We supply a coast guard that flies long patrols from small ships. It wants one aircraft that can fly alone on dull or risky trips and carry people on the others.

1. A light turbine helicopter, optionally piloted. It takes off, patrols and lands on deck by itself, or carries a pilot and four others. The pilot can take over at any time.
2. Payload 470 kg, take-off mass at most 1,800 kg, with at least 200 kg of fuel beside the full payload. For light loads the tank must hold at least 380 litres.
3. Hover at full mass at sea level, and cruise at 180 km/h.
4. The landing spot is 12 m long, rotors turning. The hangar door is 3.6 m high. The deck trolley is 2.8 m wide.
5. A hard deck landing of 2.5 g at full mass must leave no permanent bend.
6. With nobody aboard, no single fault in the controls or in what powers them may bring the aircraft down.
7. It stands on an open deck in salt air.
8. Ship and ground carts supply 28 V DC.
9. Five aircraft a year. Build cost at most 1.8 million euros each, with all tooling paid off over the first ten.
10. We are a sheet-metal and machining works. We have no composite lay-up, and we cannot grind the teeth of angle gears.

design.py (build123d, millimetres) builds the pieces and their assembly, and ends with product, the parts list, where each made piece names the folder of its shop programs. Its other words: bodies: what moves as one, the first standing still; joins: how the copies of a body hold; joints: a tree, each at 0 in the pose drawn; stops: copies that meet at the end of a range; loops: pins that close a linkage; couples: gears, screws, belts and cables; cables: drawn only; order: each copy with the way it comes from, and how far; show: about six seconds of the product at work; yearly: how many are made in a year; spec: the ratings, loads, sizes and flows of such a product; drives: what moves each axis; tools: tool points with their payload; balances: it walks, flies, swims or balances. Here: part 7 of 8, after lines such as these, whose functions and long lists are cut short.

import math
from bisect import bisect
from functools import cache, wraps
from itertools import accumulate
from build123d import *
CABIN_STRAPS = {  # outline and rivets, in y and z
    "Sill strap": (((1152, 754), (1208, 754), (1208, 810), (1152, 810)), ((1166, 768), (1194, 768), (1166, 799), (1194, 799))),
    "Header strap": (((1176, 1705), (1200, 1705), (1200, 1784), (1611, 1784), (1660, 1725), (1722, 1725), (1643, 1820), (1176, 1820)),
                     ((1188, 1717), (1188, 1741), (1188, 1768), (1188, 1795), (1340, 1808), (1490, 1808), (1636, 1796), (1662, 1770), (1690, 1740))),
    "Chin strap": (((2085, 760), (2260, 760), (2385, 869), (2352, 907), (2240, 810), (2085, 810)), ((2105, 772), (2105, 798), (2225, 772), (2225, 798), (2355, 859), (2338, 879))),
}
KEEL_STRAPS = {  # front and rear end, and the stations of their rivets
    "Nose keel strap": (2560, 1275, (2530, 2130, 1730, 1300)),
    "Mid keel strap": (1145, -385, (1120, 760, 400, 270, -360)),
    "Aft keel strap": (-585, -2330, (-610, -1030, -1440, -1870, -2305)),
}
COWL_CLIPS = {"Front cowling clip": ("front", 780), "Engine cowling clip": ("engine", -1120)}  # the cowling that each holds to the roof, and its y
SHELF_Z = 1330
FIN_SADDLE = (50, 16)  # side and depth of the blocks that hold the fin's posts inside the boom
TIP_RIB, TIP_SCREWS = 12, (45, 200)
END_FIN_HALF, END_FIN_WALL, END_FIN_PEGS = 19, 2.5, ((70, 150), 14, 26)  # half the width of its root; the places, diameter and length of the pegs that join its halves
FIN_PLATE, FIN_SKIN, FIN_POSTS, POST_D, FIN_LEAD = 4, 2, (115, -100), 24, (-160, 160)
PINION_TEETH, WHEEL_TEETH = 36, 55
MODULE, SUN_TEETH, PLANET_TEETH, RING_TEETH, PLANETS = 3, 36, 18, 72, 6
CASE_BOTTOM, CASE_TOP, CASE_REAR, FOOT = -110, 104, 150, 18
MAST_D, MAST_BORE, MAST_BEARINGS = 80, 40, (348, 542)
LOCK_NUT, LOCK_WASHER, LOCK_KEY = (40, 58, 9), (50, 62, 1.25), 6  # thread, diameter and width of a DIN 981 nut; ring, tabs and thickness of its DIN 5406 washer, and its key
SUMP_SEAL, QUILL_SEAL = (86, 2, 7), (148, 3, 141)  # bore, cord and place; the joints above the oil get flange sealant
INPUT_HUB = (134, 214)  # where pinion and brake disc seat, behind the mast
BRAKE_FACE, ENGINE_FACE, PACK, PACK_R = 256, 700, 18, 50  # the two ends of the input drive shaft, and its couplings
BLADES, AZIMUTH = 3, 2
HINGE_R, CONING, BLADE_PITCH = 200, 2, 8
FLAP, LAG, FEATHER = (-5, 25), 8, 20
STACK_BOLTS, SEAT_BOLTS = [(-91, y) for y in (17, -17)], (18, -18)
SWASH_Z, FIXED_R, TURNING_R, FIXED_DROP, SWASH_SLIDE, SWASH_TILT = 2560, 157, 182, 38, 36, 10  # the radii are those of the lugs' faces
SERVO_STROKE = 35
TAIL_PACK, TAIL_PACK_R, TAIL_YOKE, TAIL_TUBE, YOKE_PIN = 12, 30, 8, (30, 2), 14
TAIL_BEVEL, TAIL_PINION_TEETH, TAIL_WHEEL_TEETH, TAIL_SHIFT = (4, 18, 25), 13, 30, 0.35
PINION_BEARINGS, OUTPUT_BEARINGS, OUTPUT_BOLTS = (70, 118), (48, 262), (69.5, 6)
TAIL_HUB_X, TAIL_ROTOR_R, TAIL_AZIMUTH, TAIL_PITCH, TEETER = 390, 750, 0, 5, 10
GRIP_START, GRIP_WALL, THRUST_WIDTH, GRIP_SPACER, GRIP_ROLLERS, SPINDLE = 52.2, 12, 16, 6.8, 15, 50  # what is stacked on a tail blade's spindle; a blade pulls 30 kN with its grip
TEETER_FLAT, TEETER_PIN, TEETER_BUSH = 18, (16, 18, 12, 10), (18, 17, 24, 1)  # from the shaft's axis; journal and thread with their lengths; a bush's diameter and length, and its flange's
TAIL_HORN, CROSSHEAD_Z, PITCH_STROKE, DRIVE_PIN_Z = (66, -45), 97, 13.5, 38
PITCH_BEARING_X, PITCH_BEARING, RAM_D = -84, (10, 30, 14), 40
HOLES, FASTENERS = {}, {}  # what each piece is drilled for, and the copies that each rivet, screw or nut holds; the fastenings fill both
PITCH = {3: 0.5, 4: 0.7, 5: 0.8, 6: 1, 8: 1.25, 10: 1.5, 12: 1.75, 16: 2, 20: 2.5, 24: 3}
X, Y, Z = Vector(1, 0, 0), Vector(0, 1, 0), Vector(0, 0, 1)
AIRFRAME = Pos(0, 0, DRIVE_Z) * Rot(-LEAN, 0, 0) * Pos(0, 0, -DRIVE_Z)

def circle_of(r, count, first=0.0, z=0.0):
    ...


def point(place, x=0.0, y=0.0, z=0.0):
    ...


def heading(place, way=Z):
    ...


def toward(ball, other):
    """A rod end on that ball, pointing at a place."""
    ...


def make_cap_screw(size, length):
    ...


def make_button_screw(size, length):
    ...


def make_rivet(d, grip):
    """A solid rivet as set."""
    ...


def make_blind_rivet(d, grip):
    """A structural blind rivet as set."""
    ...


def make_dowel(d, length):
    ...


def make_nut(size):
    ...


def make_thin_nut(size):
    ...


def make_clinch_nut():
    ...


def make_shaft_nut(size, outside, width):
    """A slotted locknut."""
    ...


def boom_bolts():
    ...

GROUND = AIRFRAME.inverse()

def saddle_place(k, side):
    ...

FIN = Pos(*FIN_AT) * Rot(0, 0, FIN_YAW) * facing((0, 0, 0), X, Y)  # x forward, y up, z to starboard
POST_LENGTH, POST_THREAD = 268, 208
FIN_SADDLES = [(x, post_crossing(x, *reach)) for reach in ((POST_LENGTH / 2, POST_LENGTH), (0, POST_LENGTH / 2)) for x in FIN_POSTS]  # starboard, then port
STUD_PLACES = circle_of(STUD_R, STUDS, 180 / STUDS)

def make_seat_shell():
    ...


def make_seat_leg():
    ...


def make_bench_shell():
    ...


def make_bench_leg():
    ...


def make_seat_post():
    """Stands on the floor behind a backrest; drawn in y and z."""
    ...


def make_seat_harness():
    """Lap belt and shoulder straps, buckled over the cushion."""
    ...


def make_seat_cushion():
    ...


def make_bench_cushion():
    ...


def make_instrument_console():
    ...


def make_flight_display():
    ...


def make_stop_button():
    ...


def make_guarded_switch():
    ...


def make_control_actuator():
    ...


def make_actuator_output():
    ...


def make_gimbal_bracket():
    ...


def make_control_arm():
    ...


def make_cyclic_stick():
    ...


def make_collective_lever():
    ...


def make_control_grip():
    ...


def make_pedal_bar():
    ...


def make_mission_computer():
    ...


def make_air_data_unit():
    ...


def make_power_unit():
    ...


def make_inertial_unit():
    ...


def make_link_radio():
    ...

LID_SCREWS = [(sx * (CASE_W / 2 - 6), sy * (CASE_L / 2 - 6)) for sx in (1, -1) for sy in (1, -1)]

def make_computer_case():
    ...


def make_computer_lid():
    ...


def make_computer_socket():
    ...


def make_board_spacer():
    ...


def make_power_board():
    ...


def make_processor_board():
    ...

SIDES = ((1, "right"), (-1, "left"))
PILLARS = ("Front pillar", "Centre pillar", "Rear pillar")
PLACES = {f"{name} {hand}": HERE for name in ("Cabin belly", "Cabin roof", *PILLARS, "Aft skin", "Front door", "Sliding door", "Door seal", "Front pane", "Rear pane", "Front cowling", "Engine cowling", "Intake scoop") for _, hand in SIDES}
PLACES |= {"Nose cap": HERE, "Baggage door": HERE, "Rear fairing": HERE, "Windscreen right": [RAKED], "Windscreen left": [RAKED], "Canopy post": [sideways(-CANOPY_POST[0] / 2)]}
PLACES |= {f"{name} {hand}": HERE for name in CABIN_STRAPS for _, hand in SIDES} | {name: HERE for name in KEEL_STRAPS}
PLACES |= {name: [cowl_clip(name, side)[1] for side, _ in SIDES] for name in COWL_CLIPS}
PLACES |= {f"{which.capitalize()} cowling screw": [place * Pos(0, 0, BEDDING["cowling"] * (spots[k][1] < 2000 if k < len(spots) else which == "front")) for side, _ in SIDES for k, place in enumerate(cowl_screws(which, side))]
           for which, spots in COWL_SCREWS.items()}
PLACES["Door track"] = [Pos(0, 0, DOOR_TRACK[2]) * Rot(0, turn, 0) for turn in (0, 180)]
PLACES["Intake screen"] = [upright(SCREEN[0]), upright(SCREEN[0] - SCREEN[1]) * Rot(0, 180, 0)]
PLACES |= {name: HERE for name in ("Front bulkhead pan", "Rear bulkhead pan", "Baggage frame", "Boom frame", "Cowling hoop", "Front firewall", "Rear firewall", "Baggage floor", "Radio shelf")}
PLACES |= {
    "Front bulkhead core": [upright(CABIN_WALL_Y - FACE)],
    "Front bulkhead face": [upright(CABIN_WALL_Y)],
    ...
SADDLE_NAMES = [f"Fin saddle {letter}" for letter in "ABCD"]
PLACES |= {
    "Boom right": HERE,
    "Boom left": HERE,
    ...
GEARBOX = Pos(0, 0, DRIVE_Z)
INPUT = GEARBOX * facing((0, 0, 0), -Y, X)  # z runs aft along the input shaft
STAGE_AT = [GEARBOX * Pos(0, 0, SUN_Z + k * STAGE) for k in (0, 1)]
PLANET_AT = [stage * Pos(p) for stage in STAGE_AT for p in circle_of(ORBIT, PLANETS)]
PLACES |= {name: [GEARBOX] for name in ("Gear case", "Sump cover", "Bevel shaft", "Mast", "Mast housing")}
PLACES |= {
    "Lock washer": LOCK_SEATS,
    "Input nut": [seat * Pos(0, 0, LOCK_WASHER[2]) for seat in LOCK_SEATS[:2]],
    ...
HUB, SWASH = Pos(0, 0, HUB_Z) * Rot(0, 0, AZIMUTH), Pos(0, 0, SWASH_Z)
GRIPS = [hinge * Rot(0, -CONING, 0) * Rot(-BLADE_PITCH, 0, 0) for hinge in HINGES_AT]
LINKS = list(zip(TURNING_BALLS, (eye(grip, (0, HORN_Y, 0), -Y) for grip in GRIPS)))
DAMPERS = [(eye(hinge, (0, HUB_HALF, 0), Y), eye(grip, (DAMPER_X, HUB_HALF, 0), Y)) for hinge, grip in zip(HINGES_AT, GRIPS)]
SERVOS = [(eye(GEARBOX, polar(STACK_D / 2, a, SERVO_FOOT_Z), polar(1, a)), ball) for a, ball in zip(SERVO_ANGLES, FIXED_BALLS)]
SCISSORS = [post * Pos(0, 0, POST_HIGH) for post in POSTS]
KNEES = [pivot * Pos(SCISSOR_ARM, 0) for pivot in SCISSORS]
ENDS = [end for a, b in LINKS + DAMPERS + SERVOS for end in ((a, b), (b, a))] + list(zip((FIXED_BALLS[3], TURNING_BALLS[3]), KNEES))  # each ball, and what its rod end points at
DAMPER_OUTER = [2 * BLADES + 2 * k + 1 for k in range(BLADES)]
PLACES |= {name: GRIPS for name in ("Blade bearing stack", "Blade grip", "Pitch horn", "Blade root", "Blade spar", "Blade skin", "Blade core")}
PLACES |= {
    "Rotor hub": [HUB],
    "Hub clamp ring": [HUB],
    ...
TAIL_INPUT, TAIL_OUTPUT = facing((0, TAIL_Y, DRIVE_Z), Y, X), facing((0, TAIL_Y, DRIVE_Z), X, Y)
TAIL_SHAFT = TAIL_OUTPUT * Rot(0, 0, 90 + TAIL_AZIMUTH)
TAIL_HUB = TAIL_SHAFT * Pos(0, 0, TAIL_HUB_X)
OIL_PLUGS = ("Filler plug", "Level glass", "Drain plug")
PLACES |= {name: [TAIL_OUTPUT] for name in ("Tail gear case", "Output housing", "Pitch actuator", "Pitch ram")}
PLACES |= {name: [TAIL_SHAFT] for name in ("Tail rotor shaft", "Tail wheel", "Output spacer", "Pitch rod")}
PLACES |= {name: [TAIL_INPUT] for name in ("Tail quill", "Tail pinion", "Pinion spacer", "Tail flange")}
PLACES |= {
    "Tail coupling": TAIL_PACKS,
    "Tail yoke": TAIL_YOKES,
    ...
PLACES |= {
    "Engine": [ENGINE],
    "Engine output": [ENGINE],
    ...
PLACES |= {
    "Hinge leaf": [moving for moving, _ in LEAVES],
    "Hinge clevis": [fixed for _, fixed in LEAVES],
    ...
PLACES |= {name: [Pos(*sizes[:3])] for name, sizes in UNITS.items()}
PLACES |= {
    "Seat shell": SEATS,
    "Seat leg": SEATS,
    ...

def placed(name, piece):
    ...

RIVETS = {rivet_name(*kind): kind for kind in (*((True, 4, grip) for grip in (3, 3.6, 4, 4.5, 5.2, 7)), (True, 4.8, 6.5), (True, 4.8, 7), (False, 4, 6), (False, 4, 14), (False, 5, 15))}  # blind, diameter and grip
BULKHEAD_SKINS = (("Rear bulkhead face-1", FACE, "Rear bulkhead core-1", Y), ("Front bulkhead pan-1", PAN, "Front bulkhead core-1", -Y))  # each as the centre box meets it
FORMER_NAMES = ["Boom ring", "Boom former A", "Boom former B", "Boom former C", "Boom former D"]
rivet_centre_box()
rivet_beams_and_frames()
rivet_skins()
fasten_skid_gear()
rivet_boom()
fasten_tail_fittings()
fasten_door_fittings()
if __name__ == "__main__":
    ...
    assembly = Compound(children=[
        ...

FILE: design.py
        AIRFRAME * PLACES["Mission computer"][0] * make_mission_computer(),  # Mission computer-1
        AIRFRAME * PLACES["Air data unit"][0] * make_air_data_unit(),  # Air data unit-1
        AIRFRAME * PLACES["Power unit"][0] * make_power_unit(),  # Power unit-1
        AIRFRAME * PLACES["Inertial unit"][0] * make_inertial_unit(),  # Inertial unit-1
        AIRFRAME * PLACES["Link radio"][0] * make_link_radio(),  # Link radio-1
        AIRFRAME * PLACES["Computer case"][0] * make_computer_case(),  # Computer case-1
        *placed("Seat shell", make_seat_shell()),  # Seat shell
        *placed("Seat leg", make_seat_leg()),  # Seat leg
        AIRFRAME * PLACES["Bench shell"][0] * make_bench_shell(),  # Bench shell-1
        AIRFRAME * PLACES["Bench leg"][0] * make_bench_leg(),  # Bench leg-1
        *placed("Seat post", make_seat_post()),  # Seat post
        *placed("Seat harness", make_seat_harness()),  # Seat harness
        *placed("Seat cushion", make_seat_cushion()),  # Seat cushion
        *placed("Bench cushion", make_bench_cushion()),  # Bench cushion
        AIRFRAME * PLACES["Instrument console"][0] * make_instrument_console(),  # Instrument console-1
        *placed("Flight display", make_flight_display()),  # Flight display
        AIRFRAME * PLACES["Stop button"][0] * make_stop_button(),  # Stop button-1
        *placed("Guarded switch", make_guarded_switch()),  # Guarded switch
        *placed("Control actuator", make_control_actuator()),  # Control actuator
        *placed("Actuator output", make_actuator_output()),  # Actuator output
        AIRFRAME * PLACES["Gimbal bracket"][0] * make_gimbal_bracket(),  # Gimbal bracket-1
        *placed("Control arm", make_control_arm()),  # Control arm
        *placed("Arm pin", make_dowel(5, 32)),  # Arm pin
        AIRFRAME * PLACES["Cyclic stick"][0] * make_cyclic_stick(),  # Cyclic stick-1
        AIRFRAME * PLACES["Collective lever"][0] * make_collective_lever(),  # Collective lever-1
        *placed("Control grip", make_control_grip()),  # Control grip
        AIRFRAME * PLACES["Pedal bar"][0] * make_pedal_bar(),  # Pedal bar-1
        AIRFRAME * PLACES["Computer lid"][0] * make_computer_lid(),  # Computer lid-1
        *placed("Lid screw", make_cap_screw(4, 10)),  # Lid screw
        *placed("Computer socket", make_computer_socket()),  # Computer socket
        AIRFRAME * PLACES["Power board"][0] * make_power_board(),  # Power board-1
        *placed("Processor board", make_processor_board()),  # Processor board
        *placed("Board spacer", make_board_spacer()),  # Board spacer
        *placed("Board screw", make_cap_screw(3, 8)),  # Board screw
        *placed("Lock nut M6", make_nut(6)),  # Lock nut M6
        *placed("Lock nut M8", make_nut(8)),  # Lock nut M8
        *placed("Lock nut M10", make_nut(10)),  # Lock nut M10
        *placed("Thin nut M10", make_thin_nut(10)),  # Thin nut M10
        *placed("Thin nut M22", make_thin_nut(22)),  # Thin nut M22
        *placed("Shaft nut M40", make_shaft_nut(*LOCK_NUT)),  # Shaft nut M40
        *placed("Shaft nut M65", make_shaft_nut(65, 85, 14)),  # Shaft nut M65
        *placed("Clinch nut M6", make_clinch_nut()),  # Clinch nut M6
        *placed("Screw M5x14", make_cap_screw(5, 14)),  # Screw M5x14
        *placed("Screw M5x40", make_cap_screw(5, 40)),  # Screw M5x40
        *placed("Screw M6x12", make_cap_screw(6, 12)),  # Screw M6x12
        *placed("Screw M6x20", make_cap_screw(6, 20)),  # Screw M6x20
        *placed("Screw M6x25", make_cap_screw(6, 25)),  # Screw M6x25
        *placed("Bolt M6x30", make_cap_screw(6, 30)),  # Bolt M6x30
        *placed("Bolt M6x35", make_cap_screw(6, 35)),  # Bolt M6x35
        *placed("Bolt M8x25", make_cap_screw(8, 25)),  # Bolt M8x25
        *placed("Bolt M8x100", make_cap_screw(8, 100)),  # Bolt M8x100
        *placed("Bolt M10x25", make_cap_screw(10, 25)),  # Bolt M10x25
        *placed("Bolt M10x30", make_cap_screw(10, 30)),  # Bolt M10x30
        *placed("Bolt M10x35", make_cap_screw(10, 35)),  # Bolt M10x35
        *placed("Bolt M10x50", make_cap_screw(10, 50)),  # Bolt M10x50
        *placed("Button screw M5x16", make_button_screw(5, 16)),  # Button screw M5x16
        *placed("Button screw M6x16", make_button_screw(6, 16)),  # Button screw M6x16
        *placed("Button screw M8x16", make_button_screw(8, 16)),  # Button screw M8x16
        *placed("Cowling screw", make_button_screw(6, 10)),  # Cowling screw
        *placed("Blind rivet 4x3", make_blind_rivet(4, 3)),  # Blind rivet 4x3
        *placed("Blind rivet 4x3.6", make_blind_rivet(4, 3.6)),  # Blind rivet 4x3.6
        *placed("Blind rivet 4x4", make_blind_rivet(4, 4)),  # Blind rivet 4x4
        *placed("Blind rivet 4x4.5", make_blind_rivet(4, 4.5)),  # Blind rivet 4x4.5
        *placed("Blind rivet 4x5.2", make_blind_rivet(4, 5.2)),  # Blind rivet 4x5.2
        *placed("Blind rivet 4x7", make_blind_rivet(4, 7)),  # Blind rivet 4x7
        *placed("Blind rivet 4.8x6.5", make_blind_rivet(4.8, 6.5)),  # Blind rivet 4.8x6.5
        *placed("Blind rivet 4.8x7", make_blind_rivet(4.8, 7)),  # Blind rivet 4.8x7
        *placed("Rivet 4x6", make_rivet(4, 6)),  # Rivet 4x6
        *placed("Rivet 4x14", make_rivet(4, 14)),  # Rivet 4x14
        *placed("Rivet 5x15", make_rivet(5, 15)),  # Rivet 5x15
    ])


def each(*names):
    """All copies of the pieces named; a name with its number stands for that copy."""
    return [copy for name in names for copy in ([f"{name}-{k + 1}" for k in range(len(PLACES[name]))] if name in PLACES else [name])]


def share(k, count, *names):
    """The k-th of count equal shares of the copies of each piece."""
    return [copy for name in names for n in [len(PLACES[name]) // count] for copy in each(name)[k * n:(k + 1) * n]]


def place_of(copy):
    name, _, number = copy.rpartition("-")
    return PLACES[name][int(number) - 1]


def at(place, x=0.0, y=0.0, z=0.0):
    return [round(v, 4) for v in point(AIRFRAME * place, x, y, z)]


def way(direction, place=Pos()):
    return [round(v, 7) for v in heading(AIRFRAME * place, Vector(direction).normalized())]


def put(names, direction=Z, travel=300):
    """Steps that bring each copy from a direction of the airframe."""
    return [{"put": [copy], "from": way(direction), "travel": travel} for copy in each(*([names] if isinstance(names, str) else names))]


def fit(names, direction=Z, travel=300):
    """Steps that bring each copy along a direction of its own; a list within the list is one unit."""
    units = [unit for name in ([names] if isinstance(names, str) else names) for unit in ([name] if isinstance(name, list) else [[c] for c in each(name)])]
    return [{"put": unit, "from": way(direction, place_of(unit[0])), "travel": travel} for unit in units]


def moves(*steps):
    """A path of straight moves in the airframe."""
    return [[round(v, 4) for v in heading(AIRFRAME, step)] for step in steps]


def units(*names):
    return [list(unit) for unit in zip(*map(each, names))]


def group(name, steps, direction=Z, travel=600, place=Pos()):
    return [{"group": name, "steps": steps}, {"put": ["@" + name], "from": way(direction, place), "travel": travel}]


def join(kind, first, second):
    """Joins copy to copy, or each of several copies to its share of the others."""
    a, b = each(first), each(second)
    count = max(len(a), len(b))
    return [[a[k * len(a) // count], b[k * len(b) // count], kind] for k in range(count)]


def joint(name, kind, on, moves, place, axis=Z, **more):
    return {"name": name, "type": kind, "on": on, "moves": moves, "at": at(place), "axis": way(axis, place), **more}


def made(material, finish, *names, **more):
    return {name: {"folder": name.lower().replace(" ", "_"), "material": material, "finish": finish, **more} for name in names}


def bought(what, *names, **more):
    return {name: {"bought": what, **more} for name in names}


def thread(size, start, end, male=False, pitch=None):
    return {"male": male, "d": size, "pitch": pitch or PITCH[size], "from": list(start), "to": list(end)}


def bearing(what, name, grams):
    """The two rings of a bought bearing."""
    return {f"{name} {part}": {"bought": what, "finish": "steel", "grams": round(grams * portion)} for part, portion in (("inner", 0.4), ("outer", 0.6))}


def rings(name):
    return units(name + " inner", name + " outer")


def cable(d, *points, finish="black rubber", end="airframe", tied=1):
    """A cable through points of the airframe; its last points are tied to the body named."""
    points = [Vector(p) for p in points]
    ways = [((b - p).normalized() if b is not p else Vector()) + ((p - a).normalized() if a is not p else Vector()) for a, p, b in zip(points[:1] + points, points, points[1:] + points[-1:])]
    return {"d": d, "finish": finish, "through": [[end if k >= len(points) - tied else "airframe", at(Pos(p)), way(w)] for k, (p, w) in enumerate(zip(points, ways))]}


SHEET, BAR, STRONG, STEEL, GEAR_STEEL, STAINLESS = "aluminium 5052-H32", "aluminium 6061-T6", "aluminium 7075-T6", "alloy steel 42CrMo4", "case-hardening steel 16MnCr5", "stainless steel 304"
LOCKING = " with locking patch"
GREY, DARK, LIGHT, CREAM, PRIMER = "#4a545e paint", "#23272b paint", "#c4c8cc paint", "#e6dfc2 paint", "#8f9a6e paint"
PIECES, BODIES, JOINS, JOINTS, STOPS, LOOPS, COUPLES, DRIVES, CABLES, STAGES = {}, {"airframe": []}, [], [], [], [], [], [], [], {}

def handed(*names):
    return [f"{name} {hand}" for name in names for _, hand in SIDES]


PIECES |= made(SHEET, GREY, "Canopy post", *handed("Cabin belly", "Cabin roof", *PILLARS, "Aft skin", "Front door", "Sliding door", "Front cowling", "Engine cowling"), "Nose cap", "Baggage door", "Rear fairing")
PIECES |= made("PC V0", GREY, *handed("Intake scoop")) | made(SHEET, "#cfc6b0 paint", "Intake screen")
PIECES |= made("acrylic", "clear", *handed("Windscreen", "Front pane", "Rear pane"))
PIECES |= made(SHEET, GREY, *KEEL_STRAPS) | made(SHEET, PRIMER, *handed(*CABIN_STRAPS), *COWL_CLIPS)
PIECES |= bought("ISO7380 M6x10", "Front cowling screw", "Engine cowling screw", "Rear cowling screw", finish="stainless steel") | bought("CLINCH M6", "Anchor nut")
for name, (blind, d, grip) in RIVETS.items():  # all are set wet, in sealant
    PIECES |= bought(f"structural blind rivet {d:g} for a grip of {grip:g}" if blind else f"RIVET {d:g}x{grip:g}", name, finish="aluminium", material=SHEET, **{"set": True} if blind else {})
    JOINS += [[copy, sheet, "stake"] for copy in each(name) for sheet in FASTENERS[copy] if "core" not in sheet and sheet != "Gear beam-1"]  # each is upset over the sheets that it passes
JOINS += [[nut, FASTENERS[nut][0], "press"] for nut in each("Anchor nut")]
PIECES |= made(BAR, GREY, "Door track") | bought("hollow EPDM door seal 12 x 10, by the metre", *handed("Door seal"), finish="black rubber", material="rubber EPDM", grams=190)

PIECES |= made(SHEET, PRIMER, "Front bulkhead pan", "Front bulkhead face", "Rear bulkhead pan", "Rear bulkhead face", "Baggage frame", "Boom frame", "Cowling hoop", "Box side face",
               "Deck face", "Box bottom face", "Rear floor frame", "Front floor frame", "Baggage floor", "Radio shelf", "Cabin bow", "Aft bow")
PIECES |= made("foam", "#d9c98a plastic", "Front bulkhead core", "Rear bulkhead core", "Box side core", "Deck core", "Box bottom core")
PIECES |= made(BAR, PRIMER, "Long angle", "Edge angle", "Beam cleat", "Floor beam", "Floor beam left", "Engine beam", "Engine cross beam", "Deck beam", "Deck cleat", "Gear beam", "Boom doubler")
PIECES |= made(BAR, DARK, "Cabin floor") | made(BAR, "aluminium", "Panel insert", "Deck insert") | made(STAINLESS, "stainless steel", "Front firewall", "Rear firewall", "Engine deck")
PIECES |= made(BAR, GREY, "Front cross tube", "Skid", "Skid left", "Skid saddle", "Skid cap", "Step", "Tube clamp", "Foot peg", "Peg cap") | made(STEEL, GREY, "Rear cross tube") | bought("ISO4762 M6x30", "Peg screw")
PIECES |= bought("ISO4762 M8x100", "Saddle bolt") | bought("ISO7040 M8", "Saddle nut") | bought("ISO4762 M10x110", "Clamp bolt") | bought("ISO7040 M10", "Clamp nut")
PIECES |= made(SHEET, GREY, "Leg bracket", "Toe bracket") | bought("ISO4762 M8x110", "Skid bolt") | bought("ISO4762 M8x100", "Leg bolt", "Toe bolt") | bought("ISO7040 M8", "Skid nut", "Leg nut", "Toe nut")
PIECES |= bought("ISO7380 M6x16", "Step bolt") | bought("ISO7040 M6", "Step nut")
for wall in ("Front", "Rear"):
    JOINS += join("glue", f"{wall} bulkhead core", f"{wall} bulkhead pan") + join("glue", f"{wall} bulkhead face", f"{wall} bulkhead core")
for level in ("Box side", "Deck", "Box bottom"):
    JOINS += join("glue", f"{level} face", f"{level} core")
for insert, face in (("Deck insert", "Deck face"), ("Panel insert", "Deck face"), ("Gear beam", "Box bottom face")):
    JOINS += join("glue", insert, f"{face}-1") + join("glue", insert, f"{face}-2")
BOX_ENDS = [skin for skin, *_ in BULKHEAD_SKINS]  # the angles round the sandwich panels are bonded with epoxy film as well as riveted
JOINS += [[f"Edge angle-{k + 5}", other, "glue"] for k in range(4) for other in (BOX_ENDS[k // 2], "Deck face-2" if k % 2 else "Box bottom face-1")]
JOINS += [[f"Long angle-{k + 1}", other, "glue"] for k in range(4) for other in (f"Box side face-{2 + k // 2 * 2}", "Deck face-2" if k % 2 else "Box bottom face-1")]
JOINS += [[f"Edge angle-{k + 1}", other, "glue"] for k in range(4) for other in (f"Box side face-{2 + k // 2 * 2}", "Front bulkhead pan-1" if k % 2 else "Rear bulkhead face-1")]
FLOOR_BEAMS = each("Floor beam", "Floor beam left")
for k, (_, hand) in enumerate(SIDES):
    belly, roof, front, centre, pane = (f"{name} {hand}-1" for name in ("Cabin belly", "Cabin roof", *PILLARS[:2], "Windscreen"))
    JOINS += [[f"Cabin bow-{k + 1}", centre, "glue"], [f"Cabin bow-{k + 1}", roof, "glue"], [f"Aft bow-{k + 1}", f"Aft skin {hand}-1", "glue"]]
    JOINS += [[belly, other + "-1", "glue"] for other in ("Rear floor frame", "Front floor frame", "Nose cap")]
    JOINS += [[front, "Nose cap-1", "glue"]] + [[pane, other, "glue"] for other in (front, belly, roof, "Canopy post-1")]
    JOINS += [[f"Intake scoop {hand}-1", other, "glue"] for other in (f"Front cowling {hand}-1", f"Intake screen-{k + 1}")] + [[f"Door track-{k + 1}", f"Aft skin {hand}-1", "glue"]]
JOINS += [[*each(*handed("Cabin roof")), "glue"]]
JOINS += join("clamp", "Foot peg", "Rear cross tube") + join("clamp", "Peg cap", "Rear cross tube")
JOINS += [[cap, skid, "glue"] for k, skid in enumerate(each("Skid", "Skid left")) for cap in share(k, 2, "Skid cap")]


def sandwich(name, first, *rest, direction=Z, travel=1500):
    return group(name, put(first) + [step for piece in rest for step in fit([piece], Z)], direction, travel)


STAGES[10] = put("Rear bulkhead pan") + put(["Rear bulkhead core", "Rear bulkhead face"], Y)
STAGES[10] += sandwich("box bottom", "Box bottom face-1", "Box bottom core", "Gear beam", "Box bottom face-2", direction=Y)
STAGES[10] += put(["Box side face-1", "Box side core-1", "Box side face-2", "Box side face-3", "Box side core-2", "Box side face-4"], Y, 1000)
DECK_STEPS = put(["Deck face-1", "Deck core", "Deck insert", "Panel insert", "Deck face-2"]) + put("Deck beam", -Z)
DECK_STEPS += put(each("Deck cleat")[:2] + each("Deck cleat")[4:6], -Y) + put(each("Deck cleat")[2:4] + each("Deck cleat")[6:], Y) + put(["Gearbox mount", "Mount bolt"]) + fit("Mount nut", travel=30)
STAGES[14] = group("deck", DECK_STEPS, Y, 1500) + put(["Long angle"] + share(0, 2, "Edge angle"), Y, 1000)
STAGES[14] += [{"put": [f"Edge angle-{k + 5}"], "path": moves(Y * 60, up * 500)} for k, up in enumerate((-Z, Z))] + put(["Fuel access plate"] + each("Lid screw")[len(LID_SCREWS):], Z, 900) + fit("Fuel drain", travel=60)
STAGES[14] += put(["Front bulkhead pan", "Front bulkhead core", "Front bulkhead face"], Y) + put("Edge angle-7", -Z) + put("Edge angle-8", Z)
STAGES[14] += put(FLOOR_BEAMS + ["Beam cleat-1", "Beam cleat-2"], Y, 300) + put(["Rear floor frame", "Front floor frame"], -Z, 400) + put(each("Beam cleat")[8:])
STAGES[14] += put("Baggage floor", -Y, 1300) + put(["Engine beam", "Engine cross beam"] + each("Beam cleat")[2:8], Z, 600) + put("Engine deck", Z, 600) + put("Baggage frame", -Y) + put("Front firewall", Z, 700)
STAGES[16] = group("skid gear", put(["Front cross tube", "Rear cross tube"], Z, 900) + fit("Skid saddle", -Z) + fit(["Saddle bolt", "Saddle nut"]) + fit(["Skid", "Skid left"], X, 3300) + fit("Skid cap")
                   + [{"put": [f"Step-{k + 1}"], "path": moves(leg * 150 + Vector(15 * side, 60, 0))} for k, (side, _) in enumerate(SIDES) for leg in [heading(GROUND * saddle_place(0, side))]]
                   + fit(["Leg bracket", "Toe bracket"], travel=60), -Z, 900)
STAGES[16] = put(each("Tube clamp")[:4], -Z, 400) + STAGES[16] + put(each("Tube clamp")[4:], -Z, 900) + put("Clamp bolt", -Z, 900)
STAGES[16] += [{"put": [nut], "path": moves(Z * 25, (-X if k < 2 else X) * 150, Z * 1500)} for k, nut in enumerate(each("Clamp nut"))]
STAGES[82] = fit(["Foot peg", "Peg cap"], X, 60) + fit("Peg screw", travel=40)

LAMINATE, THERMOSET = "PA6-GF30", "bakelite"
PIECES |= made(SHEET, GREY, "Boom right", "Boom left", "Shaft cover", "Tailplane cleat") | made(SHEET, PRIMER, "Boom crown strap", "Boom keel strap") | made(BAR, PRIMER, *FORMER_NAMES, *SADDLE_NAMES, "Tailplane spar")
PIECES |= made(BAR, GREY, "Boom end plate", "Tailplane rib", "Fin plate", "Fin post") | made("PA12", GREY, "End fin", "Lower end fin") | made("PA12", LIGHT, "Tail fairing") | made(LAMINATE, GREY, "Tailplane") | made("ASA", GREY, "Fin skin right", "Fin skin left")
PIECES |= made("structural steel S355", GREY, "Tail guard") | made(BAR, "#e8b04a paint", "Guard shoe")
PIECES |= bought("ISO4762 M8x25", "Boom bolt") | bought("ISO7380 M5x10", "Cover screw") | bought("ISO7380 M8x50", "End fin screw") | bought("ISO4762 M10x25", "Fin bolt")
PIECES |= bought("ISO4762 M6x35", "Guard bolt") | bought("ISO7040 M6", "Guard nut") | bought("end plug for tube 20 x 2", "Guard plug", finish="black plastic", material="ABS")
PIECES |= bought("ISO7380 M5x16" + LOCKING, "Boom screw") | bought("ISO4762 M6x60", "Tailplane bolt") | bought("ISO7040 M6", "Tailplane nut")
PIECES |= bought("LED anti-collision beacon 28 V 15 W", "Beacon", finish="#c0281e plastic", grams=280) | bought("LED position light 28 V 4 W with M12 stem", "Position light", finish="white plastic", grams=90, threads=[thread(12, (0, 0, -30), (0, 0, -2 * END_FIN_HALF - TIP_RIB), True)])
PIECES |= bought("LED tail light 28 V 4 W with M10 stem", "Tail light", finish="white plastic", grams=90, threads=[thread(10, (0, 0, 0), (0, 0, -10), True)]) | bought("ISO4035 M10", "Tail light nut")
PIECES |= bought("ISO7380 M6x16", "Aerial screw", "Radome screw") | bought("ISO4762 M6x20", "Fairing screw") | bought("ISO4762 M6x25" + LOCKING, "Beacon bolt") | bought("ISO7040 M6", "Beacon nut")
PIECES |= bought("satellite navigation antenna", "Satellite antenna", finish="white plastic", grams=250) | bought("data link antenna in its radome", "Link radome", finish="black plastic", grams=2600)
JOINS += join("glue", "Tailplane spar", "Tailplane") + join("glue", "Tailplane rib", "Tailplane") + join("glue", "Tailplane rib", "Tailplane spar") + join("glue", "Lower end fin", "End fin")
JOINS += join("glue", "Fin skin right", "Fin plate") + join("glue", "Fin skin left", "Fin plate") + join("glue", "Guard shoe", "Tail guard") + join("glue", "Guard plug", "Tail guard")
BOOM_FRAME = put("Boom crown strap") + put(FORMER_NAMES[2:0:-1], Y, 1400) + put(FORMER_NAMES[3:], -Y, 1200) + put("Boom keel strap", -Z)
BOOM_STEPS = put("Boom right") + group("boom frame", BOOM_FRAME, -X) + put(FORMER_NAMES[:1] + SADDLE_NAMES[:2] + ["Boom end plate"], -X, 600) + group("boom left", put("Boom left") + put(SADDLE_NAMES[2:], X), -X)
STAGES[44] = group("boom", BOOM_STEPS + put(["Tailplane", "Tailplane spar"], X, 2100) + fit("Tailplane cleat", travel=150) + fit("Fin post", -Z, 500), -Y, 400)
STAGES[44] += [{"put": [bolt], "path": moves(Y * 60) if z > SHELF_Z else moves(Y * 150, -X * 900)} for bolt, (_, z) in zip(each("Boom bolt"), boom_bolts())]
STAGES[60] = put(share(0, 2, "Tailplane rib", "End fin", "End fin screw", "Position light"), X) + put(share(1, 2, "Tailplane rib", "End fin", "End fin screw", "Position light"), -X)
STAGES[60] += group("fin", put("Fin plate") + fit(["Fin skin right", "Fin skin left", "Tail guard", "Guard bolt", "Guard nut", "Guard shoe", "Beacon"]) + fit("Guard plug", -Z, 30), -Z, 1500, FIN) + fit("Fin bolt", travel=1300) + put("Lower end fin", -Z)
STAGES[60] += put("Shaft cover", Z, 1500) + fit(["Cover screw"], travel=40) + fit(["Satellite antenna", "Link radome"], travel=600)
STAGES[64] = group("tail fairing", put("Tail fairing") + fit(["Tail light", "Tail light nut"], travel=30), -Y, 300)

def spline_nut(what, size, pitch, width, *names):
    return bought(what, *names, finish="steel", threads=[thread(size, (0, 0, 0), (0, 0, width), pitch=pitch)])


def planned(name, *threads):
    PIECES[name] = {**PIECES[name], "threads": list(threads)}


def seated(name, shaft, housing):
    """Each bearing's rings are pressed on their shaft and into their housing."""
    return join("press", name + " inner", shaft) + join("press", name + " outer", housing)


PIECES |= made("aluminium A356", LIGHT, "Gear case") | made(BAR, LIGHT, "Sump cover", "Input quill", "Bearing wall", "Mast housing", "Caliper bracket")
PIECES |= made(STEEL, "steel", "Bevel shaft", "Input shaft", "First carrier", "Mast carrier", "Mast", "Brake disc", "Ring gear", "Planet cage")
PIECES |= made(GEAR_STEEL, "steel", "Bevel wheel", "Bevel pinion", "Sun gear", "Planet gear", "Planet pin") | made("structural steel S355", LIGHT, "Drive yoke", "Drive tube")
PIECES |= bearing("ball bearing 6008, 40 x 68 x 15", "Sump bearing", 190) | bearing("taper roller bearing 32012, 60 x 95 x 23", "Input bearing", 590)
PIECES |= bearing("cylindrical roller bearing NUP 1012, 60 x 95 x 18", "Wall bearing", 480) | bearing("four-point contact ball bearing QJ1016, 80 x 125 x 22", "Mast bearing", 1000)
PIECES |= bought("needle roller cage K 25 x 33 x 20", "Needle bearing", finish="steel", grams=37)
for name, (bore, cord, *_) in (("Sump O-ring", SUMP_SEAL), ("Quill O-ring", QUILL_SEAL)):
    PIECES |= bought(f"ORING {bore}x{cord}", name, finish="black rubber", material="rubber FKM")
for name, what, size, grams in (("Oil jet", "oil jet M10 with strainer", 10, 25), ("Filler plug", "oil filler plug M16 with breather", 16, 60), ("Level glass", "oil level glass M16", 16, 30), ("Drain plug", "magnetic drain plug M12", 12, 25)):
    PIECES |= bought(what, name, finish="stainless steel", grams=grams, threads=[thread(size, (0, 0, 0), (0, 0, -11), True)])
PIECES |= bought("DIN 5406 MB8 lock washer", "Lock washer", finish="steel", grams=12)
PIECES |= bought("FKM radial shaft seal DIN 3760, 70 x 95 x 10", "Input seal", finish="black rubber", material="rubber FKM", grams=60)
PIECES |= bought("DIN 472 circlip 95, fitted 87 x 98.4 x 3", "Wall circlip", finish="blackened steel", material="spring steel")
PIECES |= bought("DIN 472 circlip 125, fitted 114 x 128.9 x 4", "Mast circlip", finish="blackened steel", material="spring steel")
PIECES |= spline_nut("DIN 981 KM8 locknut M40x1.5, 58 x 9", 40, 1.5, 9, "Input nut", "Sun nut") | spline_nut("KMK 13 locknut M65x2, 85 x 14, with a locking insert and its set screw", 65, 2, 14, "Mast nut")
PUMP = "gerotor oil pump 20 l/min with relief valve"
PIECES |= bought(PUMP, "Oil pump", finish="aluminium", grams=550) | bought(PUMP, "Oil pump rotor", finish="steel", grams=190)
PIECES |= bought("hydraulic rotor brake caliper", "Brake caliper", finish="#b08d3c paint", grams=1300)
PIECES |= bought("screw-in gearbox sensor M12 (speed pickup, chip detector) 28 V", "Gearbox sensor", finish="stainless steel", grams=70, threads=[thread(12, (0, 0, 0), (0, 0, -11), True)])
PIECES |= bought("fail-safe bonded flange mount M12, 12 kN", "Gearbox mount", finish="black rubber", grams=750, threads=[thread(12, (0, 0, 40), (0, 0, 14))])
PIECES |= bought("disc pack coupling 800 N m", "Main coupling", finish="stainless steel", grams=600, threads=[thread(10, p, p + Z * PACK) for p in circle_of(PACK_R, 2)])
PIECES |= bought("ISO4762 M10x25" + LOCKING, "Wheel bolt", "Yoke bolt") | bought("ISO4762 M10x30" + LOCKING, "Quill bolt", "Coupling bolt") | bought("ISO4762 M10x35" + LOCKING, "Bracket bolt", "Cage bolt")
PIECES |= bought("ISO4762 M10x50", "Mount bolt") | bought("ISO7040 M10", "Mount nut")
PIECES |= bought("ISO4762 M6x25", "Sump screw") | bought("ISO4762 M8x20", "Caliper bolt") | bought("ISO4762 M12x40", "Foot bolt") | bought("ROD M10x270", "Stack stud") | bought("ISO7040 M10", "Stack nut")
planned("Gear case", *[thread(10, p + Z * CASE_TOP, p + Z * (CASE_TOP - 19)) for p in STUD_PLACES])
planned("Fin post", thread(POST_D, (0, 0, POST_THREAD), (0, 0, POST_LENGTH), True))
for name, (x, saddle) in zip(SADDLE_NAMES[:2], FIN_SADDLES):
    reach = point(FIN.inverse() * saddle).Z
    planned(name, thread(POST_D, *(point(saddle.inverse() * FIN, x, 0, z) for z in (reach, reach - FIN_SADDLE[1]))))
FIRST_PINS, SECOND_PINS = share(0, 2, "Planet pin"), share(1, 2, "Planet pin")
BODIES |= {
    "input": each("Bevel pinion", "Input shaft", "Input bearing inner", "Brake disc", "Input nut", *share(0, 2, "Lock washer"), "Main coupling", "Drive yoke", "Drive tube", "Yoke bolt", "Coupling bolt"),
    "bevel shaft": each("Bevel shaft", "Bevel wheel", "Wheel bolt", "Sump bearing inner", "Oil pump rotor", "Wall bearing inner-1", "Sun gear-1", "Sun nut-1", "Lock washer-3"),
    "first carrier": each("First carrier", "Wall bearing inner-2", "Sun gear-2", "Sun nut-2", "Lock washer-4") + FIRST_PINS + share(0, 2, "Planet cage", "Cage bolt"),
    "mast": each("Mast", "Mast carrier", "Mast nut", "Mast bearing inner") + SECOND_PINS + share(1, 2, "Planet cage", "Cage bolt"),
    **{f"planet {k + 1}": share(k, 2 * PLANETS, "Planet gear", "Needle bearing") for k in range(2 * PLANETS)},
}
JOINS += seated("Sump bearing", "Bevel shaft", "Sump cover") + seated("Input bearing", "Input shaft", "Input quill") + seated("Mast bearing", "Mast", "Mast housing")
JOINS += join("press", "Wall bearing outer", "Bearing wall") + [["Wall bearing inner-1", "Bevel shaft-1", "press"], ["Wall bearing inner-2", "First carrier-1", "press"]]
JOINS += join("press", "Input seal", "Input quill") + join("press", "Oil pump rotor", "Bevel shaft")
JOINS += [[pin, "First carrier-1", "press"] for pin in FIRST_PINS] + [[pin, "Mast carrier-1", "press"] for pin in SECOND_PINS]
JOINS += join("snap", "Wall circlip", "Bearing wall") + join("snap", "Mast circlip", "Mast housing") + join("weld", "Drive yoke", "Drive tube")  # TIG
STAGE_RATIO, BEVEL_RATIO = 1 + RING_TEETH / SUN_TEETH, WHEEL_TEETH / PINION_TEETH
JOINTS += [
    joint("main rotor", "hinge", "airframe", "mast", GEARBOX * Pos(0, 0, MAST_BEARINGS[0] + 11), -Z),
    joint("first carrier", "hinge", "airframe", "first carrier", STAGE_AT[1] * Pos(0, 0, -9), -Z),
    joint("bevel shaft", "hinge", "airframe", "bevel shaft", STAGE_AT[0] * Pos(0, 0, -9), -Z),
    joint("engine shaft", "hinge", "airframe", "input", INPUT * Pos(0, 0, INPUT_HUB[0] + 9)),
    *[joint(f"planet {k + 1}", "hinge", "mast" if k >= PLANETS else "first carrier", f"planet {k + 1}", place * Pos(0, 0, 34), -Z) for k, place in enumerate(PLANET_AT)],
]
COUPLES += [
    *[{"follows": f"planet {k + 1}", "drive": "main rotor" if k >= PLANETS else "first carrier", "ratio": -RING_TEETH / PLANET_TEETH, "between": [f"Planet gear-{k + 1}", f"Ring gear-{k // PLANETS + 1}"], "planet": True} for k in range(2 * PLANETS)],
    {"follows": "first carrier", "drive": "main rotor", "ratio": STAGE_RATIO, "between": ["Sun gear-2", f"Planet gear-{PLANETS + 1}"], "planet": True},
    {"follows": "bevel shaft", "drive": "first carrier", "ratio": STAGE_RATIO, "between": ["Sun gear-1", "Planet gear-1"], "planet": True},
    {"follows": "engine shaft", "drive": "bevel shaft", "ratio": BEVEL_RATIO, "between": ["Bevel pinion-1", "Bevel wheel-1"]},
]


def planets_on(k, name):
    """Each planet, with its two needle cages, is pinned under the carrier; the planet cage closes them in."""
    steps = []
    for n in range(k * PLANETS, (k + 1) * PLANETS):
        steps += group(f"planet {n + 1}", put(share(n, 2 * PLANETS, "Planet gear", "Needle bearing")), -Z) + put(f"Planet pin-{n + 1}", -Z)
    return put(name) + steps + put(f"Planet cage-{k + 1}", -Z) + put(share(k, 2, "Cage bolt"), Z, 60)


def wall(k):
    return group(f"wall {k + 1}", put(f"Bearing wall-{k + 1}") + fit([rings("Wall bearing")[k], f"Wall circlip-{k + 1}"], -Z)) + put([f"Sun gear-{k + 1}", f"Lock washer-{k + 3}", f"Sun nut-{k + 1}", f"Ring gear-{k + 1}"])


GEARBOX_STEPS = put("Gear case") + group("sump", put(["Sump cover", "Sump O-ring-1"]) + fit(rings("Sump bearing")), -Z)
GEARBOX_STEPS += group("quill", put("Input quill") + fit("Quill O-ring", -Z) + fit("Input shaft") + fit(rings("Input bearing")[:1], -Z) + fit(rings("Input bearing")[1:] + ["Input seal"]) + fit("Bevel pinion", -Z) + fit(["Lock washer-1", "Input nut-1"]), -Y)
GEARBOX_STEPS += fit(["Caliper bracket", "Quill bolt", "Bracket bolt", "Brake disc", "Lock washer-2", "Input nut-2"]) + fit("Brake caliper", X) + fit("Caliper bolt")
GEARBOX_STEPS += group("bevel shaft", put(["Bevel shaft", "Bevel wheel"]) + fit("Wheel bolt")) + group("oil pump", fit(units("Oil pump", "Oil pump rotor") + ["Sump O-ring-2"]), -Z) + fit("Sump screw")
GEARBOX_STEPS += wall(0) + group("first stage", planets_on(0, "First carrier")) + wall(1)
GEARBOX_STEPS += group("mast", put("Mast housing") + put("Mast", Z, 1200) + fit(rings("Mast bearing")[:1] + ["Mast circlip"], -Z) + fit(rings("Mast bearing")[1:], Z, 800)
                       + group("second stage", planets_on(1, "Mast carrier"), -Z) + fit("Mast nut"))
GEARBOX_STEPS += put(["Stack stud", "Stack nut"], Z, 1200) + fit(["Gearbox sensor", "Oil jet"] + share(0, 2, *OIL_PLUGS), travel=30)
STAGES[34] = group("gearbox", GEARBOX_STEPS, Z, 1000) + put("Foot bolt", Z, 1400)
STAGES[36] = group("drive shaft", put("Drive tube") + fit("Drive yoke", -Z) + fit("Main coupling", -Z) + fit("Yoke bolt", travel=40), -Y, 600) + fit(share(0, 2, "Coupling bolt"), travel=40)

def tapped_end(size=10):
    return [thread(size, (0, 0, 30), (0, 0, 52))]


PIECES |= made(STRONG, LIGHT, "Rotor hub", "Blade grip", "Pitch horn", "Damper standoff", "Fixed ring", "Turning ring", "Scissor post", "Scissor arm", "Fixed scissor link", "Turning scissor link", "Pitch link")
PIECES |= made(BAR, LIGHT, "Cap post", "Inner clamp ring", "Outer clamp ring", "Collar stay") | made(BAR, "dark grey anodised", "Swash guide") | made(STEEL, "steel", "Droop ring", "Hub clamp ring")
PIECES |= made(SHEET, GREY, "Hub cap", "Mast collar") | made(STRONG, CREAM, "Blade root") | made(BAR, CREAM, "Blade spar") | made(THERMOSET, CREAM, "Blade skin")
PIECES |= made("foam", "#e6dfc2 plastic", "Blade core") | made("mild steel S235", PRIMER, "Blade weight")
ELASTOMER, SERVO, DAMPER = "spherical elastomeric blade bearing 250 kN", "tandem hydraulic servo 3 kN, 70 mm, for two systems, with two 28 V 2 A valve motors and two position sensors", "hydraulic lag damper 30 mm"
PIECES |= bought(ELASTOMER, "Blade bearing seat", finish="steel", grams=950, threads=[thread(10, (-12, y, 0), (-32, y, 0)) for y in SEAT_BOLTS]) | bought(ELASTOMER, "Blade bearing stack", finish="black rubber", grams=1700)
PIECES |= bought(SERVO, "Servo case", finish="#b9b24f paint", grams=3400, threads=tapped_end()) | bought(SERVO, "Servo ram", finish="chrome", grams=400, threads=tapped_end())
PIECES |= bought(DAMPER, "Damper case", finish=DARK, grams=1000, threads=tapped_end()) | bought(DAMPER, "Damper rod", finish="chrome", grams=150, threads=tapped_end())
PIECES |= bought("high-misalignment rod end M10", "Rod end", finish="steel", threads=[thread(10, (0, 0, 18), (0, 0, 48), True)]) | bought("high-misalignment rod end M10", "Rod end ball", finish="steel")
PIECES |= bought("spherical plain bearing GEH90, PTFE lined", "Swash ball", "Swash socket", finish="steel") | bearing("sealed four-point ball bearing 61834, 170 x 215 x 22", "Swash bearing", 1850)
PIECES |= bought("FKM radial shaft seal DIN 3760, 80 x 100 x 10", "Mast seal", finish="black rubber", material="rubber FKM", grams=55)
PIECES |= bought("DIN 471 circlip 90, fitted 86.6 x 101 x 3", "Guide circlip", finish="blackened steel", material="spring steel") | spline_nut("KMK 13 locknut M65x2, 85 x 14, with a locking insert and its set screw", 65, 2, 14, "Hub nut")
PIECES |= bought("ISO 7379 shoulder screw 8x30 M6", "Scissor pin", finish="steel", threads=[thread(6, (0, 0, -30), (0, 0, -41), True)]) | bought("ISO7040 M6", "Scissor nut")
PIECES |= bought("ISO4762 M6x25" + LOCKING, "Droop screw", "Fixed post screw") | bought("ISO4762 M6x55" + LOCKING, "Turning post screw")
PIECES |= bought("ISO4762 M10x60" + LOCKING, "Seat bolt") | bought("ISO4762 M10x40" + LOCKING, "Horn bolt")
PIECES |= bought("ISO4762 M16x160", "Grip bolt") | bought("ISO7040 M16", "Grip nut") | bought("ISO4762 M20x100", "Blade bolt") | bought("ISO7040 M20", "Blade nut")
PIECES |= bought("ISO4762 M10x50", "Spar bolt") | bought("ISO7040 M10", "Spar nut") | bought("ISO4035 M10", "Rod end nut") | bought("ISO4762 M10x45" + LOCKING, "Ball bolt") | bought("ISO4762 M10x90" + LOCKING, "Damper bolt")
PIECES |= bought("ISO4762 M8x55", "Post bolt") | bought("ISO7380 M8x16", "Hub cap screw") | bought("ISO4762 M8x35", "Guide bolt") | bought("ISO4762 M5x14", "Clamp ring screw") | bought("ISO4762 M6x10", "Collar screw")


def shank(n):
    return [f"Rod end-{n + 1}", f"Rod end nut-{n + 1}"]


def ball_bolt(n):
    return f"Damper bolt-{DAMPER_OUTER.index(n) + 1}" if n in DAMPER_OUTER else f"Ball bolt-{n + 1 - sum(k < n for k in DAMPER_OUTER)}"


def stud(*ends):
    return [copy for n in ends for copy in (f"Rod end ball-{n + 1}", ball_bolt(n))]


def ball_joint(name, on, moves, ends, swing=20):
    return joint(name, "ball", on, moves, toward(*ends), range={"tilt": [-swing, swing], "lean": [-swing, swing], "turn": [-5, 5]})


def ball_loop(first, second, ball):
    return {"between": [first, second], "type": "ball", "at": at(ball), "axis": way(Z, ball)}


def strut(name, middle, *ends):
    """A link, damper or servo gets its rod ends on the bench."""
    steps = [{"put": middle, "from": way(Z), "travel": 300}]
    for n in ends:
        steps += group(f"rod end {n + 1}", fit([[f"Rod end-{n + 1}", f"Rod end ball-{n + 1}"], f"Rod end nut-{n + 1}"], Z, 80), -Z, 80, place_of(f"Rod end-{n + 1}"))
    return {"group": name, "steps": steps}


def bolted(name, middle, *ends, direction=None, travel=200):
    out = direction or sum((heading(ENDS[n][0]) for n in ends), Vector())
    return [strut(name, middle, *ends), {"put": ["@" + name], "from": way(out), "travel": travel}] + fit([ball_bolt(n) for n in ends], travel=120)


def moulded(blade):
    """A blade's core is moulded over its spar, and its skin over both."""
    return [pair for a, b in (("core", "spar"), ("skin", "core"), ("skin", "spar")) for pair in join("overmould", f"{blade} {a}", f"{blade} {b}")]


BLADE_PIECES = ("Blade root", "Blade spar", "Blade skin", "Blade core", "Blade weight", "Spar bolt", "Spar nut")
FIRST_DAMPER, FIRST_SERVO, FIRST_SCISSOR = 2 * BLADES, 4 * BLADES, 6 * BLADES
BODIES["mast"] += each("Rotor hub", "Hub nut", "Hub clamp ring", "Droop ring", "Droop screw", "Blade bearing seat", "Seat bolt", "Cap post", "Post bolt", "Hub cap", "Hub cap screw", "Scissor post-2", "Turning post screw")
BODIES["mast"] += stud(*range(FIRST_DAMPER, FIRST_SERVO, 2))
BODIES["swash ball"] = each("Swash ball")
BODIES["fixed ring"] = each("Fixed ring", "Swash socket", "Swash bearing inner", "Inner clamp ring") + share(0, 2, "Clamp ring screw") + stud(*range(FIRST_SERVO + 1, FIRST_SCISSOR, 2), FIRST_SCISSOR)
BODIES["turning ring"] = each("Turning ring", "Swash bearing outer", "Outer clamp ring") + share(1, 2, "Clamp ring screw") + stud(*range(0, FIRST_DAMPER, 2), FIRST_SCISSOR + 1)
JOINTS += [
    joint("collective", "slide", "airframe", "swash ball", SWASH, range=[-SWASH_SLIDE, SWASH_SLIDE]),
    joint("cyclic", "ball", "swash ball", "fixed ring", SWASH, range={"tilt": [-SWASH_TILT, SWASH_TILT], "lean": [-SWASH_TILT, SWASH_TILT], "turn": [-1, 1]}),
    joint("turning ring", "hinge", "fixed ring", "turning ring", SWASH * Pos(0, 0, 16.5), -Z),
]
STOPS += [{"joint": "collective", "at": -SWASH_SLIDE, "between": ["Swash ball-1", "Swash guide-1"]}, {"joint": "collective", "at": SWASH_SLIDE, "between": ["Swash ball-1", "Guide circlip-1"]}]
for k, (which, base, plate_ring) in enumerate((("fixed", "airframe", "fixed ring"), ("turning", "mast", "turning ring"))):
    arm, link = f"{which} scissor arm", f"{which} scissor link"
    BODIES |= {arm: share(k, 2, "Scissor arm", "Scissor pin", "Scissor nut"), link: each(link.capitalize()) + shank(FIRST_SCISSOR + k)}
    JOINTS += [joint(arm, "hinge", base, arm, SCISSORS[k], Y, range=[-20, 20]), joint(link, "hinge", arm, link, KNEES[k], Y, range=[-20, 20])]
    LOOPS += [ball_loop(link, plate_ring, ENDS[FIRST_SCISSOR + k][0])]
for k in range(BLADES):
    n, damper, servo = k + 1, FIRST_DAMPER + 2 * k, FIRST_SERVO + 2 * k
    BODIES |= {
        f"blade {n}": share(k, BLADES, "Blade bearing stack", "Blade grip", "Grip bolt", "Grip nut", "Pitch horn", "Horn bolt", "Blade bolt", "Blade nut", "Damper standoff", *BLADE_PIECES) + stud(2 * k + 1, damper + 1),
        f"pitch link {n}": [f"Pitch link-{n}"] + shank(2 * k) + shank(2 * k + 1),
        f"damper case {n}": [f"Damper case-{n}"] + shank(damper),
        f"damper rod {n}": [f"Damper rod-{n}"] + shank(damper + 1),
        f"servo case {n}": [f"Servo case-{n}"] + shank(servo),
        f"servo ram {n}": [f"Servo ram-{n}"] + shank(servo + 1),
    }
    JOINTS += [
        joint(f"blade {n}", "ball", "mast", f"blade {n}", GRIPS[k], -X, range={"tilt": [FLAP[0] - CONING, FLAP[1] - CONING], "lean": [-LAG, LAG], "turn": [-FEATHER, FEATHER]}),
        ball_joint(f"pitch link {n}", "turning ring", f"pitch link {n}", LINKS[k]),
        ball_joint(f"damper eye {n}", "mast", f"damper case {n}", DAMPERS[k]),
        joint(f"damper {n}", "slide", f"damper case {n}", f"damper rod {n}", toward(*DAMPERS[k]) * Pos(0, 0, 140), range=[-13, 13]),
        ball_joint(f"servo eye {n}", "airframe", f"servo case {n}", SERVOS[k], 2),
        joint(f"servo {n}", "slide", f"servo case {n}", f"servo ram {n}", toward(*SERVOS[k]) * Pos(0, 0, 260), range=[-SERVO_STROKE, SERVO_STROKE]),
    ]
    LOOPS += [ball_loop(f"pitch link {n}", f"blade {n}", LINKS[k][1]), ball_loop(f"damper rod {n}", f"blade {n}", DAMPERS[k][1]), ball_loop(f"servo ram {n}", "fixed ring", SERVOS[k][1])]
    DRIVES += [{"joint": f"servo {n}", "by": [f"Servo case-{n}", f"Servo ram-{n}"], "rated": 3000, "peak": 4500, "speed": 70}]
JOINS += join("press", "Mast seal", "Swash guide") + join("snap", "Guide circlip", "Swash guide") + join("press", "Swash socket", "Fixed ring") + seated("Swash bearing", "Fixed ring", "Turning ring")
JOINS += join("glue", "Blade root", "Blade spar") + join("glue", "Blade weight", "Blade spar") + moulded("Blade")
STAGES[50] = group("guide", put("Swash guide") + put("Mast seal", -Z) + put("Scissor post-1") + fit("Fixed post screw"), Z, 900) + put(["Collar stay", "Guide bolt"], Z, 900)
STAGES[50] += group("swashplate", put("Fixed ring") + fit(units("Swash socket", "Swash ball") + ["Turning ring"] + rings("Swash bearing") + ["Inner clamp ring", "Outer clamp ring", "Clamp ring screw"]), Z, 700) + put("Guide circlip", Z, 500)
for k in range(BLADES):
    STAGES[50] += bolted(f"servo {k + 1}", share(k, BLADES, "Servo case", "Servo ram"), FIRST_SERVO + 2 * k, FIRST_SERVO + 2 * k + 1)


def scissor(k, name):
    return put(f"Scissor arm-{k + 1}", heading(SCISSORS[k], X), 150) + bolted(name.lower(), each(name), FIRST_SCISSOR + k, direction=heading(SCISSORS[k], X) + Z * 0.1 * k, travel=150) + fit(share(k, 2, "Scissor pin"), travel=60) + fit(share(k, 2, "Scissor nut"), travel=30)


HUB_STEPS = put(["Rotor hub", "Hub clamp ring", "Cap post"]) + fit("Post bolt") + put("Droop ring", -Z) + fit(["Droop screw", "Scissor post-2", "Turning post screw"])
HUB_STEPS += fit(units("Blade bearing seat", "Blade bearing stack")) + fit("Seat bolt") + fit("Blade grip", X) + fit(["Grip bolt", "Grip nut"]) + fit("Pitch horn", -Y) + fit(["Horn bolt", "Damper standoff"])
for k in range(BLADES):
    HUB_STEPS += bolted(f"damper {k + 1}", share(k, BLADES, "Damper case", "Damper rod"), FIRST_DAMPER + 2 * k, FIRST_DAMPER + 2 * k + 1)
STAGES[50] += scissor(0, "Fixed scissor link") + put(["Cowling hoop", "Mast collar", "Collar screw"], Z, 900) + group("hub", HUB_STEPS) + put("Hub nut") + scissor(1, "Turning scissor link")
for k in range(BLADES):
    STAGES[50] += bolted(f"pitch link {k + 1}", [f"Pitch link-{k + 1}"], 2 * k, 2 * k + 1)
STAGES[90] = []
for k, grip in enumerate(GRIPS):
    root, spar, skin, core, weight, *bolts = share(k, BLADES, *BLADE_PIECES)
    STAGES[90] += group(f"blade {k + 1}", put(spar) + fit([weight], -Z, 2800) + fit([core, skin], X, 4000) + fit([root], -X, 500) + fit(bolts), X, 600, grip) + fit(share(k, BLADES, "Blade bolt", "Blade nut"))
STAGES[90] += put(["Hub cap", "Hub cap screw"])

PITCH_JACK = "linear actuator 2 kN, 30 mm, with two 28 V 3 A motors, brake and two position sensors"
PIECES |= made(STRONG, LIGHT, "Tail yoke", "Teeter hub", "Tail grip", "Tail blade spar", "Root cheek", "Crosshead", "Tail pitch link") | made(THERMOSET, LIGHT, "Tail blade skin")
PIECES |= made(BAR, LIGHT, "Short tail shaft", "Long tail shaft", "Shaft hanger", "Tail gear case", "Tail quill", "Output housing")
PIECES |= made(GEAR_STEEL, "steel", "Tail pinion", "Tail wheel") | made(STEEL, "steel", "Tail flange", "Tail rotor shaft", "Pitch rod") | made("steel C45", "steel", "Pinion spacer", "Output spacer", "Grip spacer")
PIECES |= made("foam", "#e6dfc2 plastic", "Tail blade core")
PIECES |= bought("disc pack coupling 150 N m", "Tail coupling", finish="stainless steel", grams=160, threads=[thread(6, p, p + Z * TAIL_PACK) for p in circle_of(TAIL_PACK_R, 2)])
PIECES |= bearing("sealed ball bearing 6006, 30 x 55 x 13", "Hanger bearing", 120) | bearing("angular contact ball bearing 7006, 30 x 55 x 13", "Output bearing", 115)
PIECES |= bearing("angular contact ball bearing 7005, 25 x 47 x 12", "Pinion bearing", 75)
PITCH_UNIT = "double row angular contact ball bearing 3200, 10 x 30 x 14"
PIECES |= bought(PITCH_UNIT, "Pitch bearing inner", finish="steel", grams=11) | bought(PITCH_UNIT, "Pitch bearing outer", finish="steel", grams=39)
PIECES |= bought("DIN 472 circlip 30, fitted 24 x 31.3 x 1.2", "Pitch circlip", finish="blackened steel", material="spring steel")
PIECES |= bearing("cylindrical roller bearing NU 304, 20 x 52 x 15", "Grip bearing", 150) | bearing("cylindrical roller thrust bearing 81206, 30 x 52 x 16", "Thrust bearing", 120)
PIECES |= bought("drawn cup needle bearing HK2012, 20 x 26 x 12", "Grip needle cup", finish="steel", grams=14)
for name, sizes, grams in (("Pinion seal", "35 x 47 x 7", 9), ("Output seal", "35 x 55 x 8", 16), ("Rod seal", "14 x 24 x 7", 4)):
    PIECES |= bought("FKM radial shaft seal DIN 3760, " + sizes, name, finish="black rubber", material="rubber FKM", grams=grams)
PIECES |= bought("PTFE-lined wrapped bush, 14.06 x 16 x 15", "Rod bush", finish="bronze", grams=5)
PIECES |= spline_nut("self-locking thin nut M16x1.5", 16, 1.5, 8, "Pinion nut") | spline_nut("self-locking thin nut M22x1.5", 22, 1.5, 11, "Wheel nut")
PIECES |= bought(PITCH_JACK, "Pitch actuator", finish=DARK, grams=1200) | bought(PITCH_JACK, "Pitch ram", finish="chrome", grams=150)
PIECES |= bought("ground shoulder screw 16x18 with M12x10 thread" + LOCKING, "Teeter pin", finish="steel", threads=[thread(12, (0, 0, -TEETER_PIN[1]), (0, 0, -TEETER_PIN[1] - TEETER_PIN[3]), True)])
PIECES |= bought("PTFE-lined flanged bush, 16 x 18 x 17, flange 24 x 1", "Teeter bush", finish="bronze", grams=8)
PIECES |= bought("ISO 7379 shoulder screw 20x50 M16" + LOCKING, "Grip screw", finish="steel", threads=[thread(16, (0, 0, -SPINDLE), (0, 0, -SPINDLE - 22), True)])
PIECES |= bought("high-misalignment rod end M6", "Small rod end", finish="steel", threads=[thread(6, (0, 0, 12), (0, 0, 30), True)]) | bought("high-misalignment rod end M6", "Small rod end ball", finish="steel")
PIECES |= bought("ISO2338 6x36", "Yoke pin") | bought("ISO2338 5x28", "Drive pin") | bought("ISO4762 M6x16", "Tail yoke bolt") | bought("ISO4762 M6x20", "Hanger bolt", "Output screw", "Tail coupling bolt")
PIECES |= bought("ISO4762 M6x30", "Shaft joint bolt") | bought("ISO7040 M6", "Shaft joint nut") | bought("ISO4762 M8x40", "Tail case bolt") | bought("ISO4762 M5x14", "Actuator screw")
PIECES |= bought("ISO4762 M8x75", "Tail blade bolt") | bought("ISO7040 M8", "Tail blade nut") | bought("ISO7040 M10", "Crosshead nut", "Pitch rod nut")
PIECES |= bought("ISO4035 M6", "Small rod end nut") | bought("ISO4762 M6x28" + LOCKING, "Small ball bolt")
BODIES["input"] += each("Tail coupling", "Tail yoke", "Yoke pin", "Short tail shaft", "Long tail shaft", "Tail yoke bolt", "Tail coupling bolt", "Shaft joint bolt", "Shaft joint nut", "Hanger bearing inner",
                        "Tail pinion", "Pinion spacer", "Tail flange", "Pinion bearing inner", "Pinion nut")
BODIES |= {
    "tail shaft": each("Tail rotor shaft", "Tail wheel", "Output spacer", "Output bearing inner", "Wheel nut", "Rod bush", "Teeter pin"),
    "pitch ram": each("Pitch ram", "Pitch bearing outer", "Pitch circlip"),
    "pitch rod": each("Pitch rod", "Drive pin", "Pitch bearing inner", "Pitch rod nut", "Crosshead", "Crosshead nut") + each("Small rod end ball", "Small ball bolt")[::2],
    "teeter hub": each("Teeter hub", "Teeter bush", "Thrust bearing inner", "Grip spacer", "Grip bearing inner", "Grip screw"),
}
JOINTS += [
    joint("tail rotor", "hinge", "airframe", "tail shaft", TAIL_SHAFT * Pos(0, 0, OUTPUT_BEARINGS[1] + 6)),
    joint("tail pitch", "slide", "airframe", "pitch ram", TAIL_OUTPUT * Pos(0, 0, PITCH_BEARING_X), range=[-PITCH_STROKE, PITCH_STROKE]),
    joint("pitch rod", "slide", "tail shaft", "pitch rod", TAIL_HUB * Pos(0, 0, 64), range=[-PITCH_STROKE, PITCH_STROKE]),
    joint("teeter", "hinge", "tail shaft", "teeter hub", TAIL_HUB, Y, range=[-TEETER, TEETER]),
]
STOPS += [{"joint": "pitch rod", "at": side * PITCH_STROKE, "between": ["Drive pin-1", "Tail rotor shaft-1"]} for side in (1, -1)]
STOPS += [{"joint": "teeter", "at": side * TEETER, "between": ["Teeter hub-1", "Tail rotor shaft-1"]} for side in (1, -1)]
LOOPS += [{"between": ["pitch ram", "pitch rod"], "at": at(TAIL_OUTPUT, z=PITCH_BEARING_X + 4), "axis": way(X)}]
COUPLES += [{"follows": "tail rotor", "drive": "engine shaft", "ratio": TAIL_PINION_TEETH / TAIL_WHEEL_TEETH, "between": ["Tail wheel-1", "Tail pinion-1"]}]
DRIVES += [{"joint": "tail pitch", "by": ["Pitch actuator-1", "Pitch ram-1"], "rated": 2000, "peak": 3000, "speed": 30, "brake": True}]
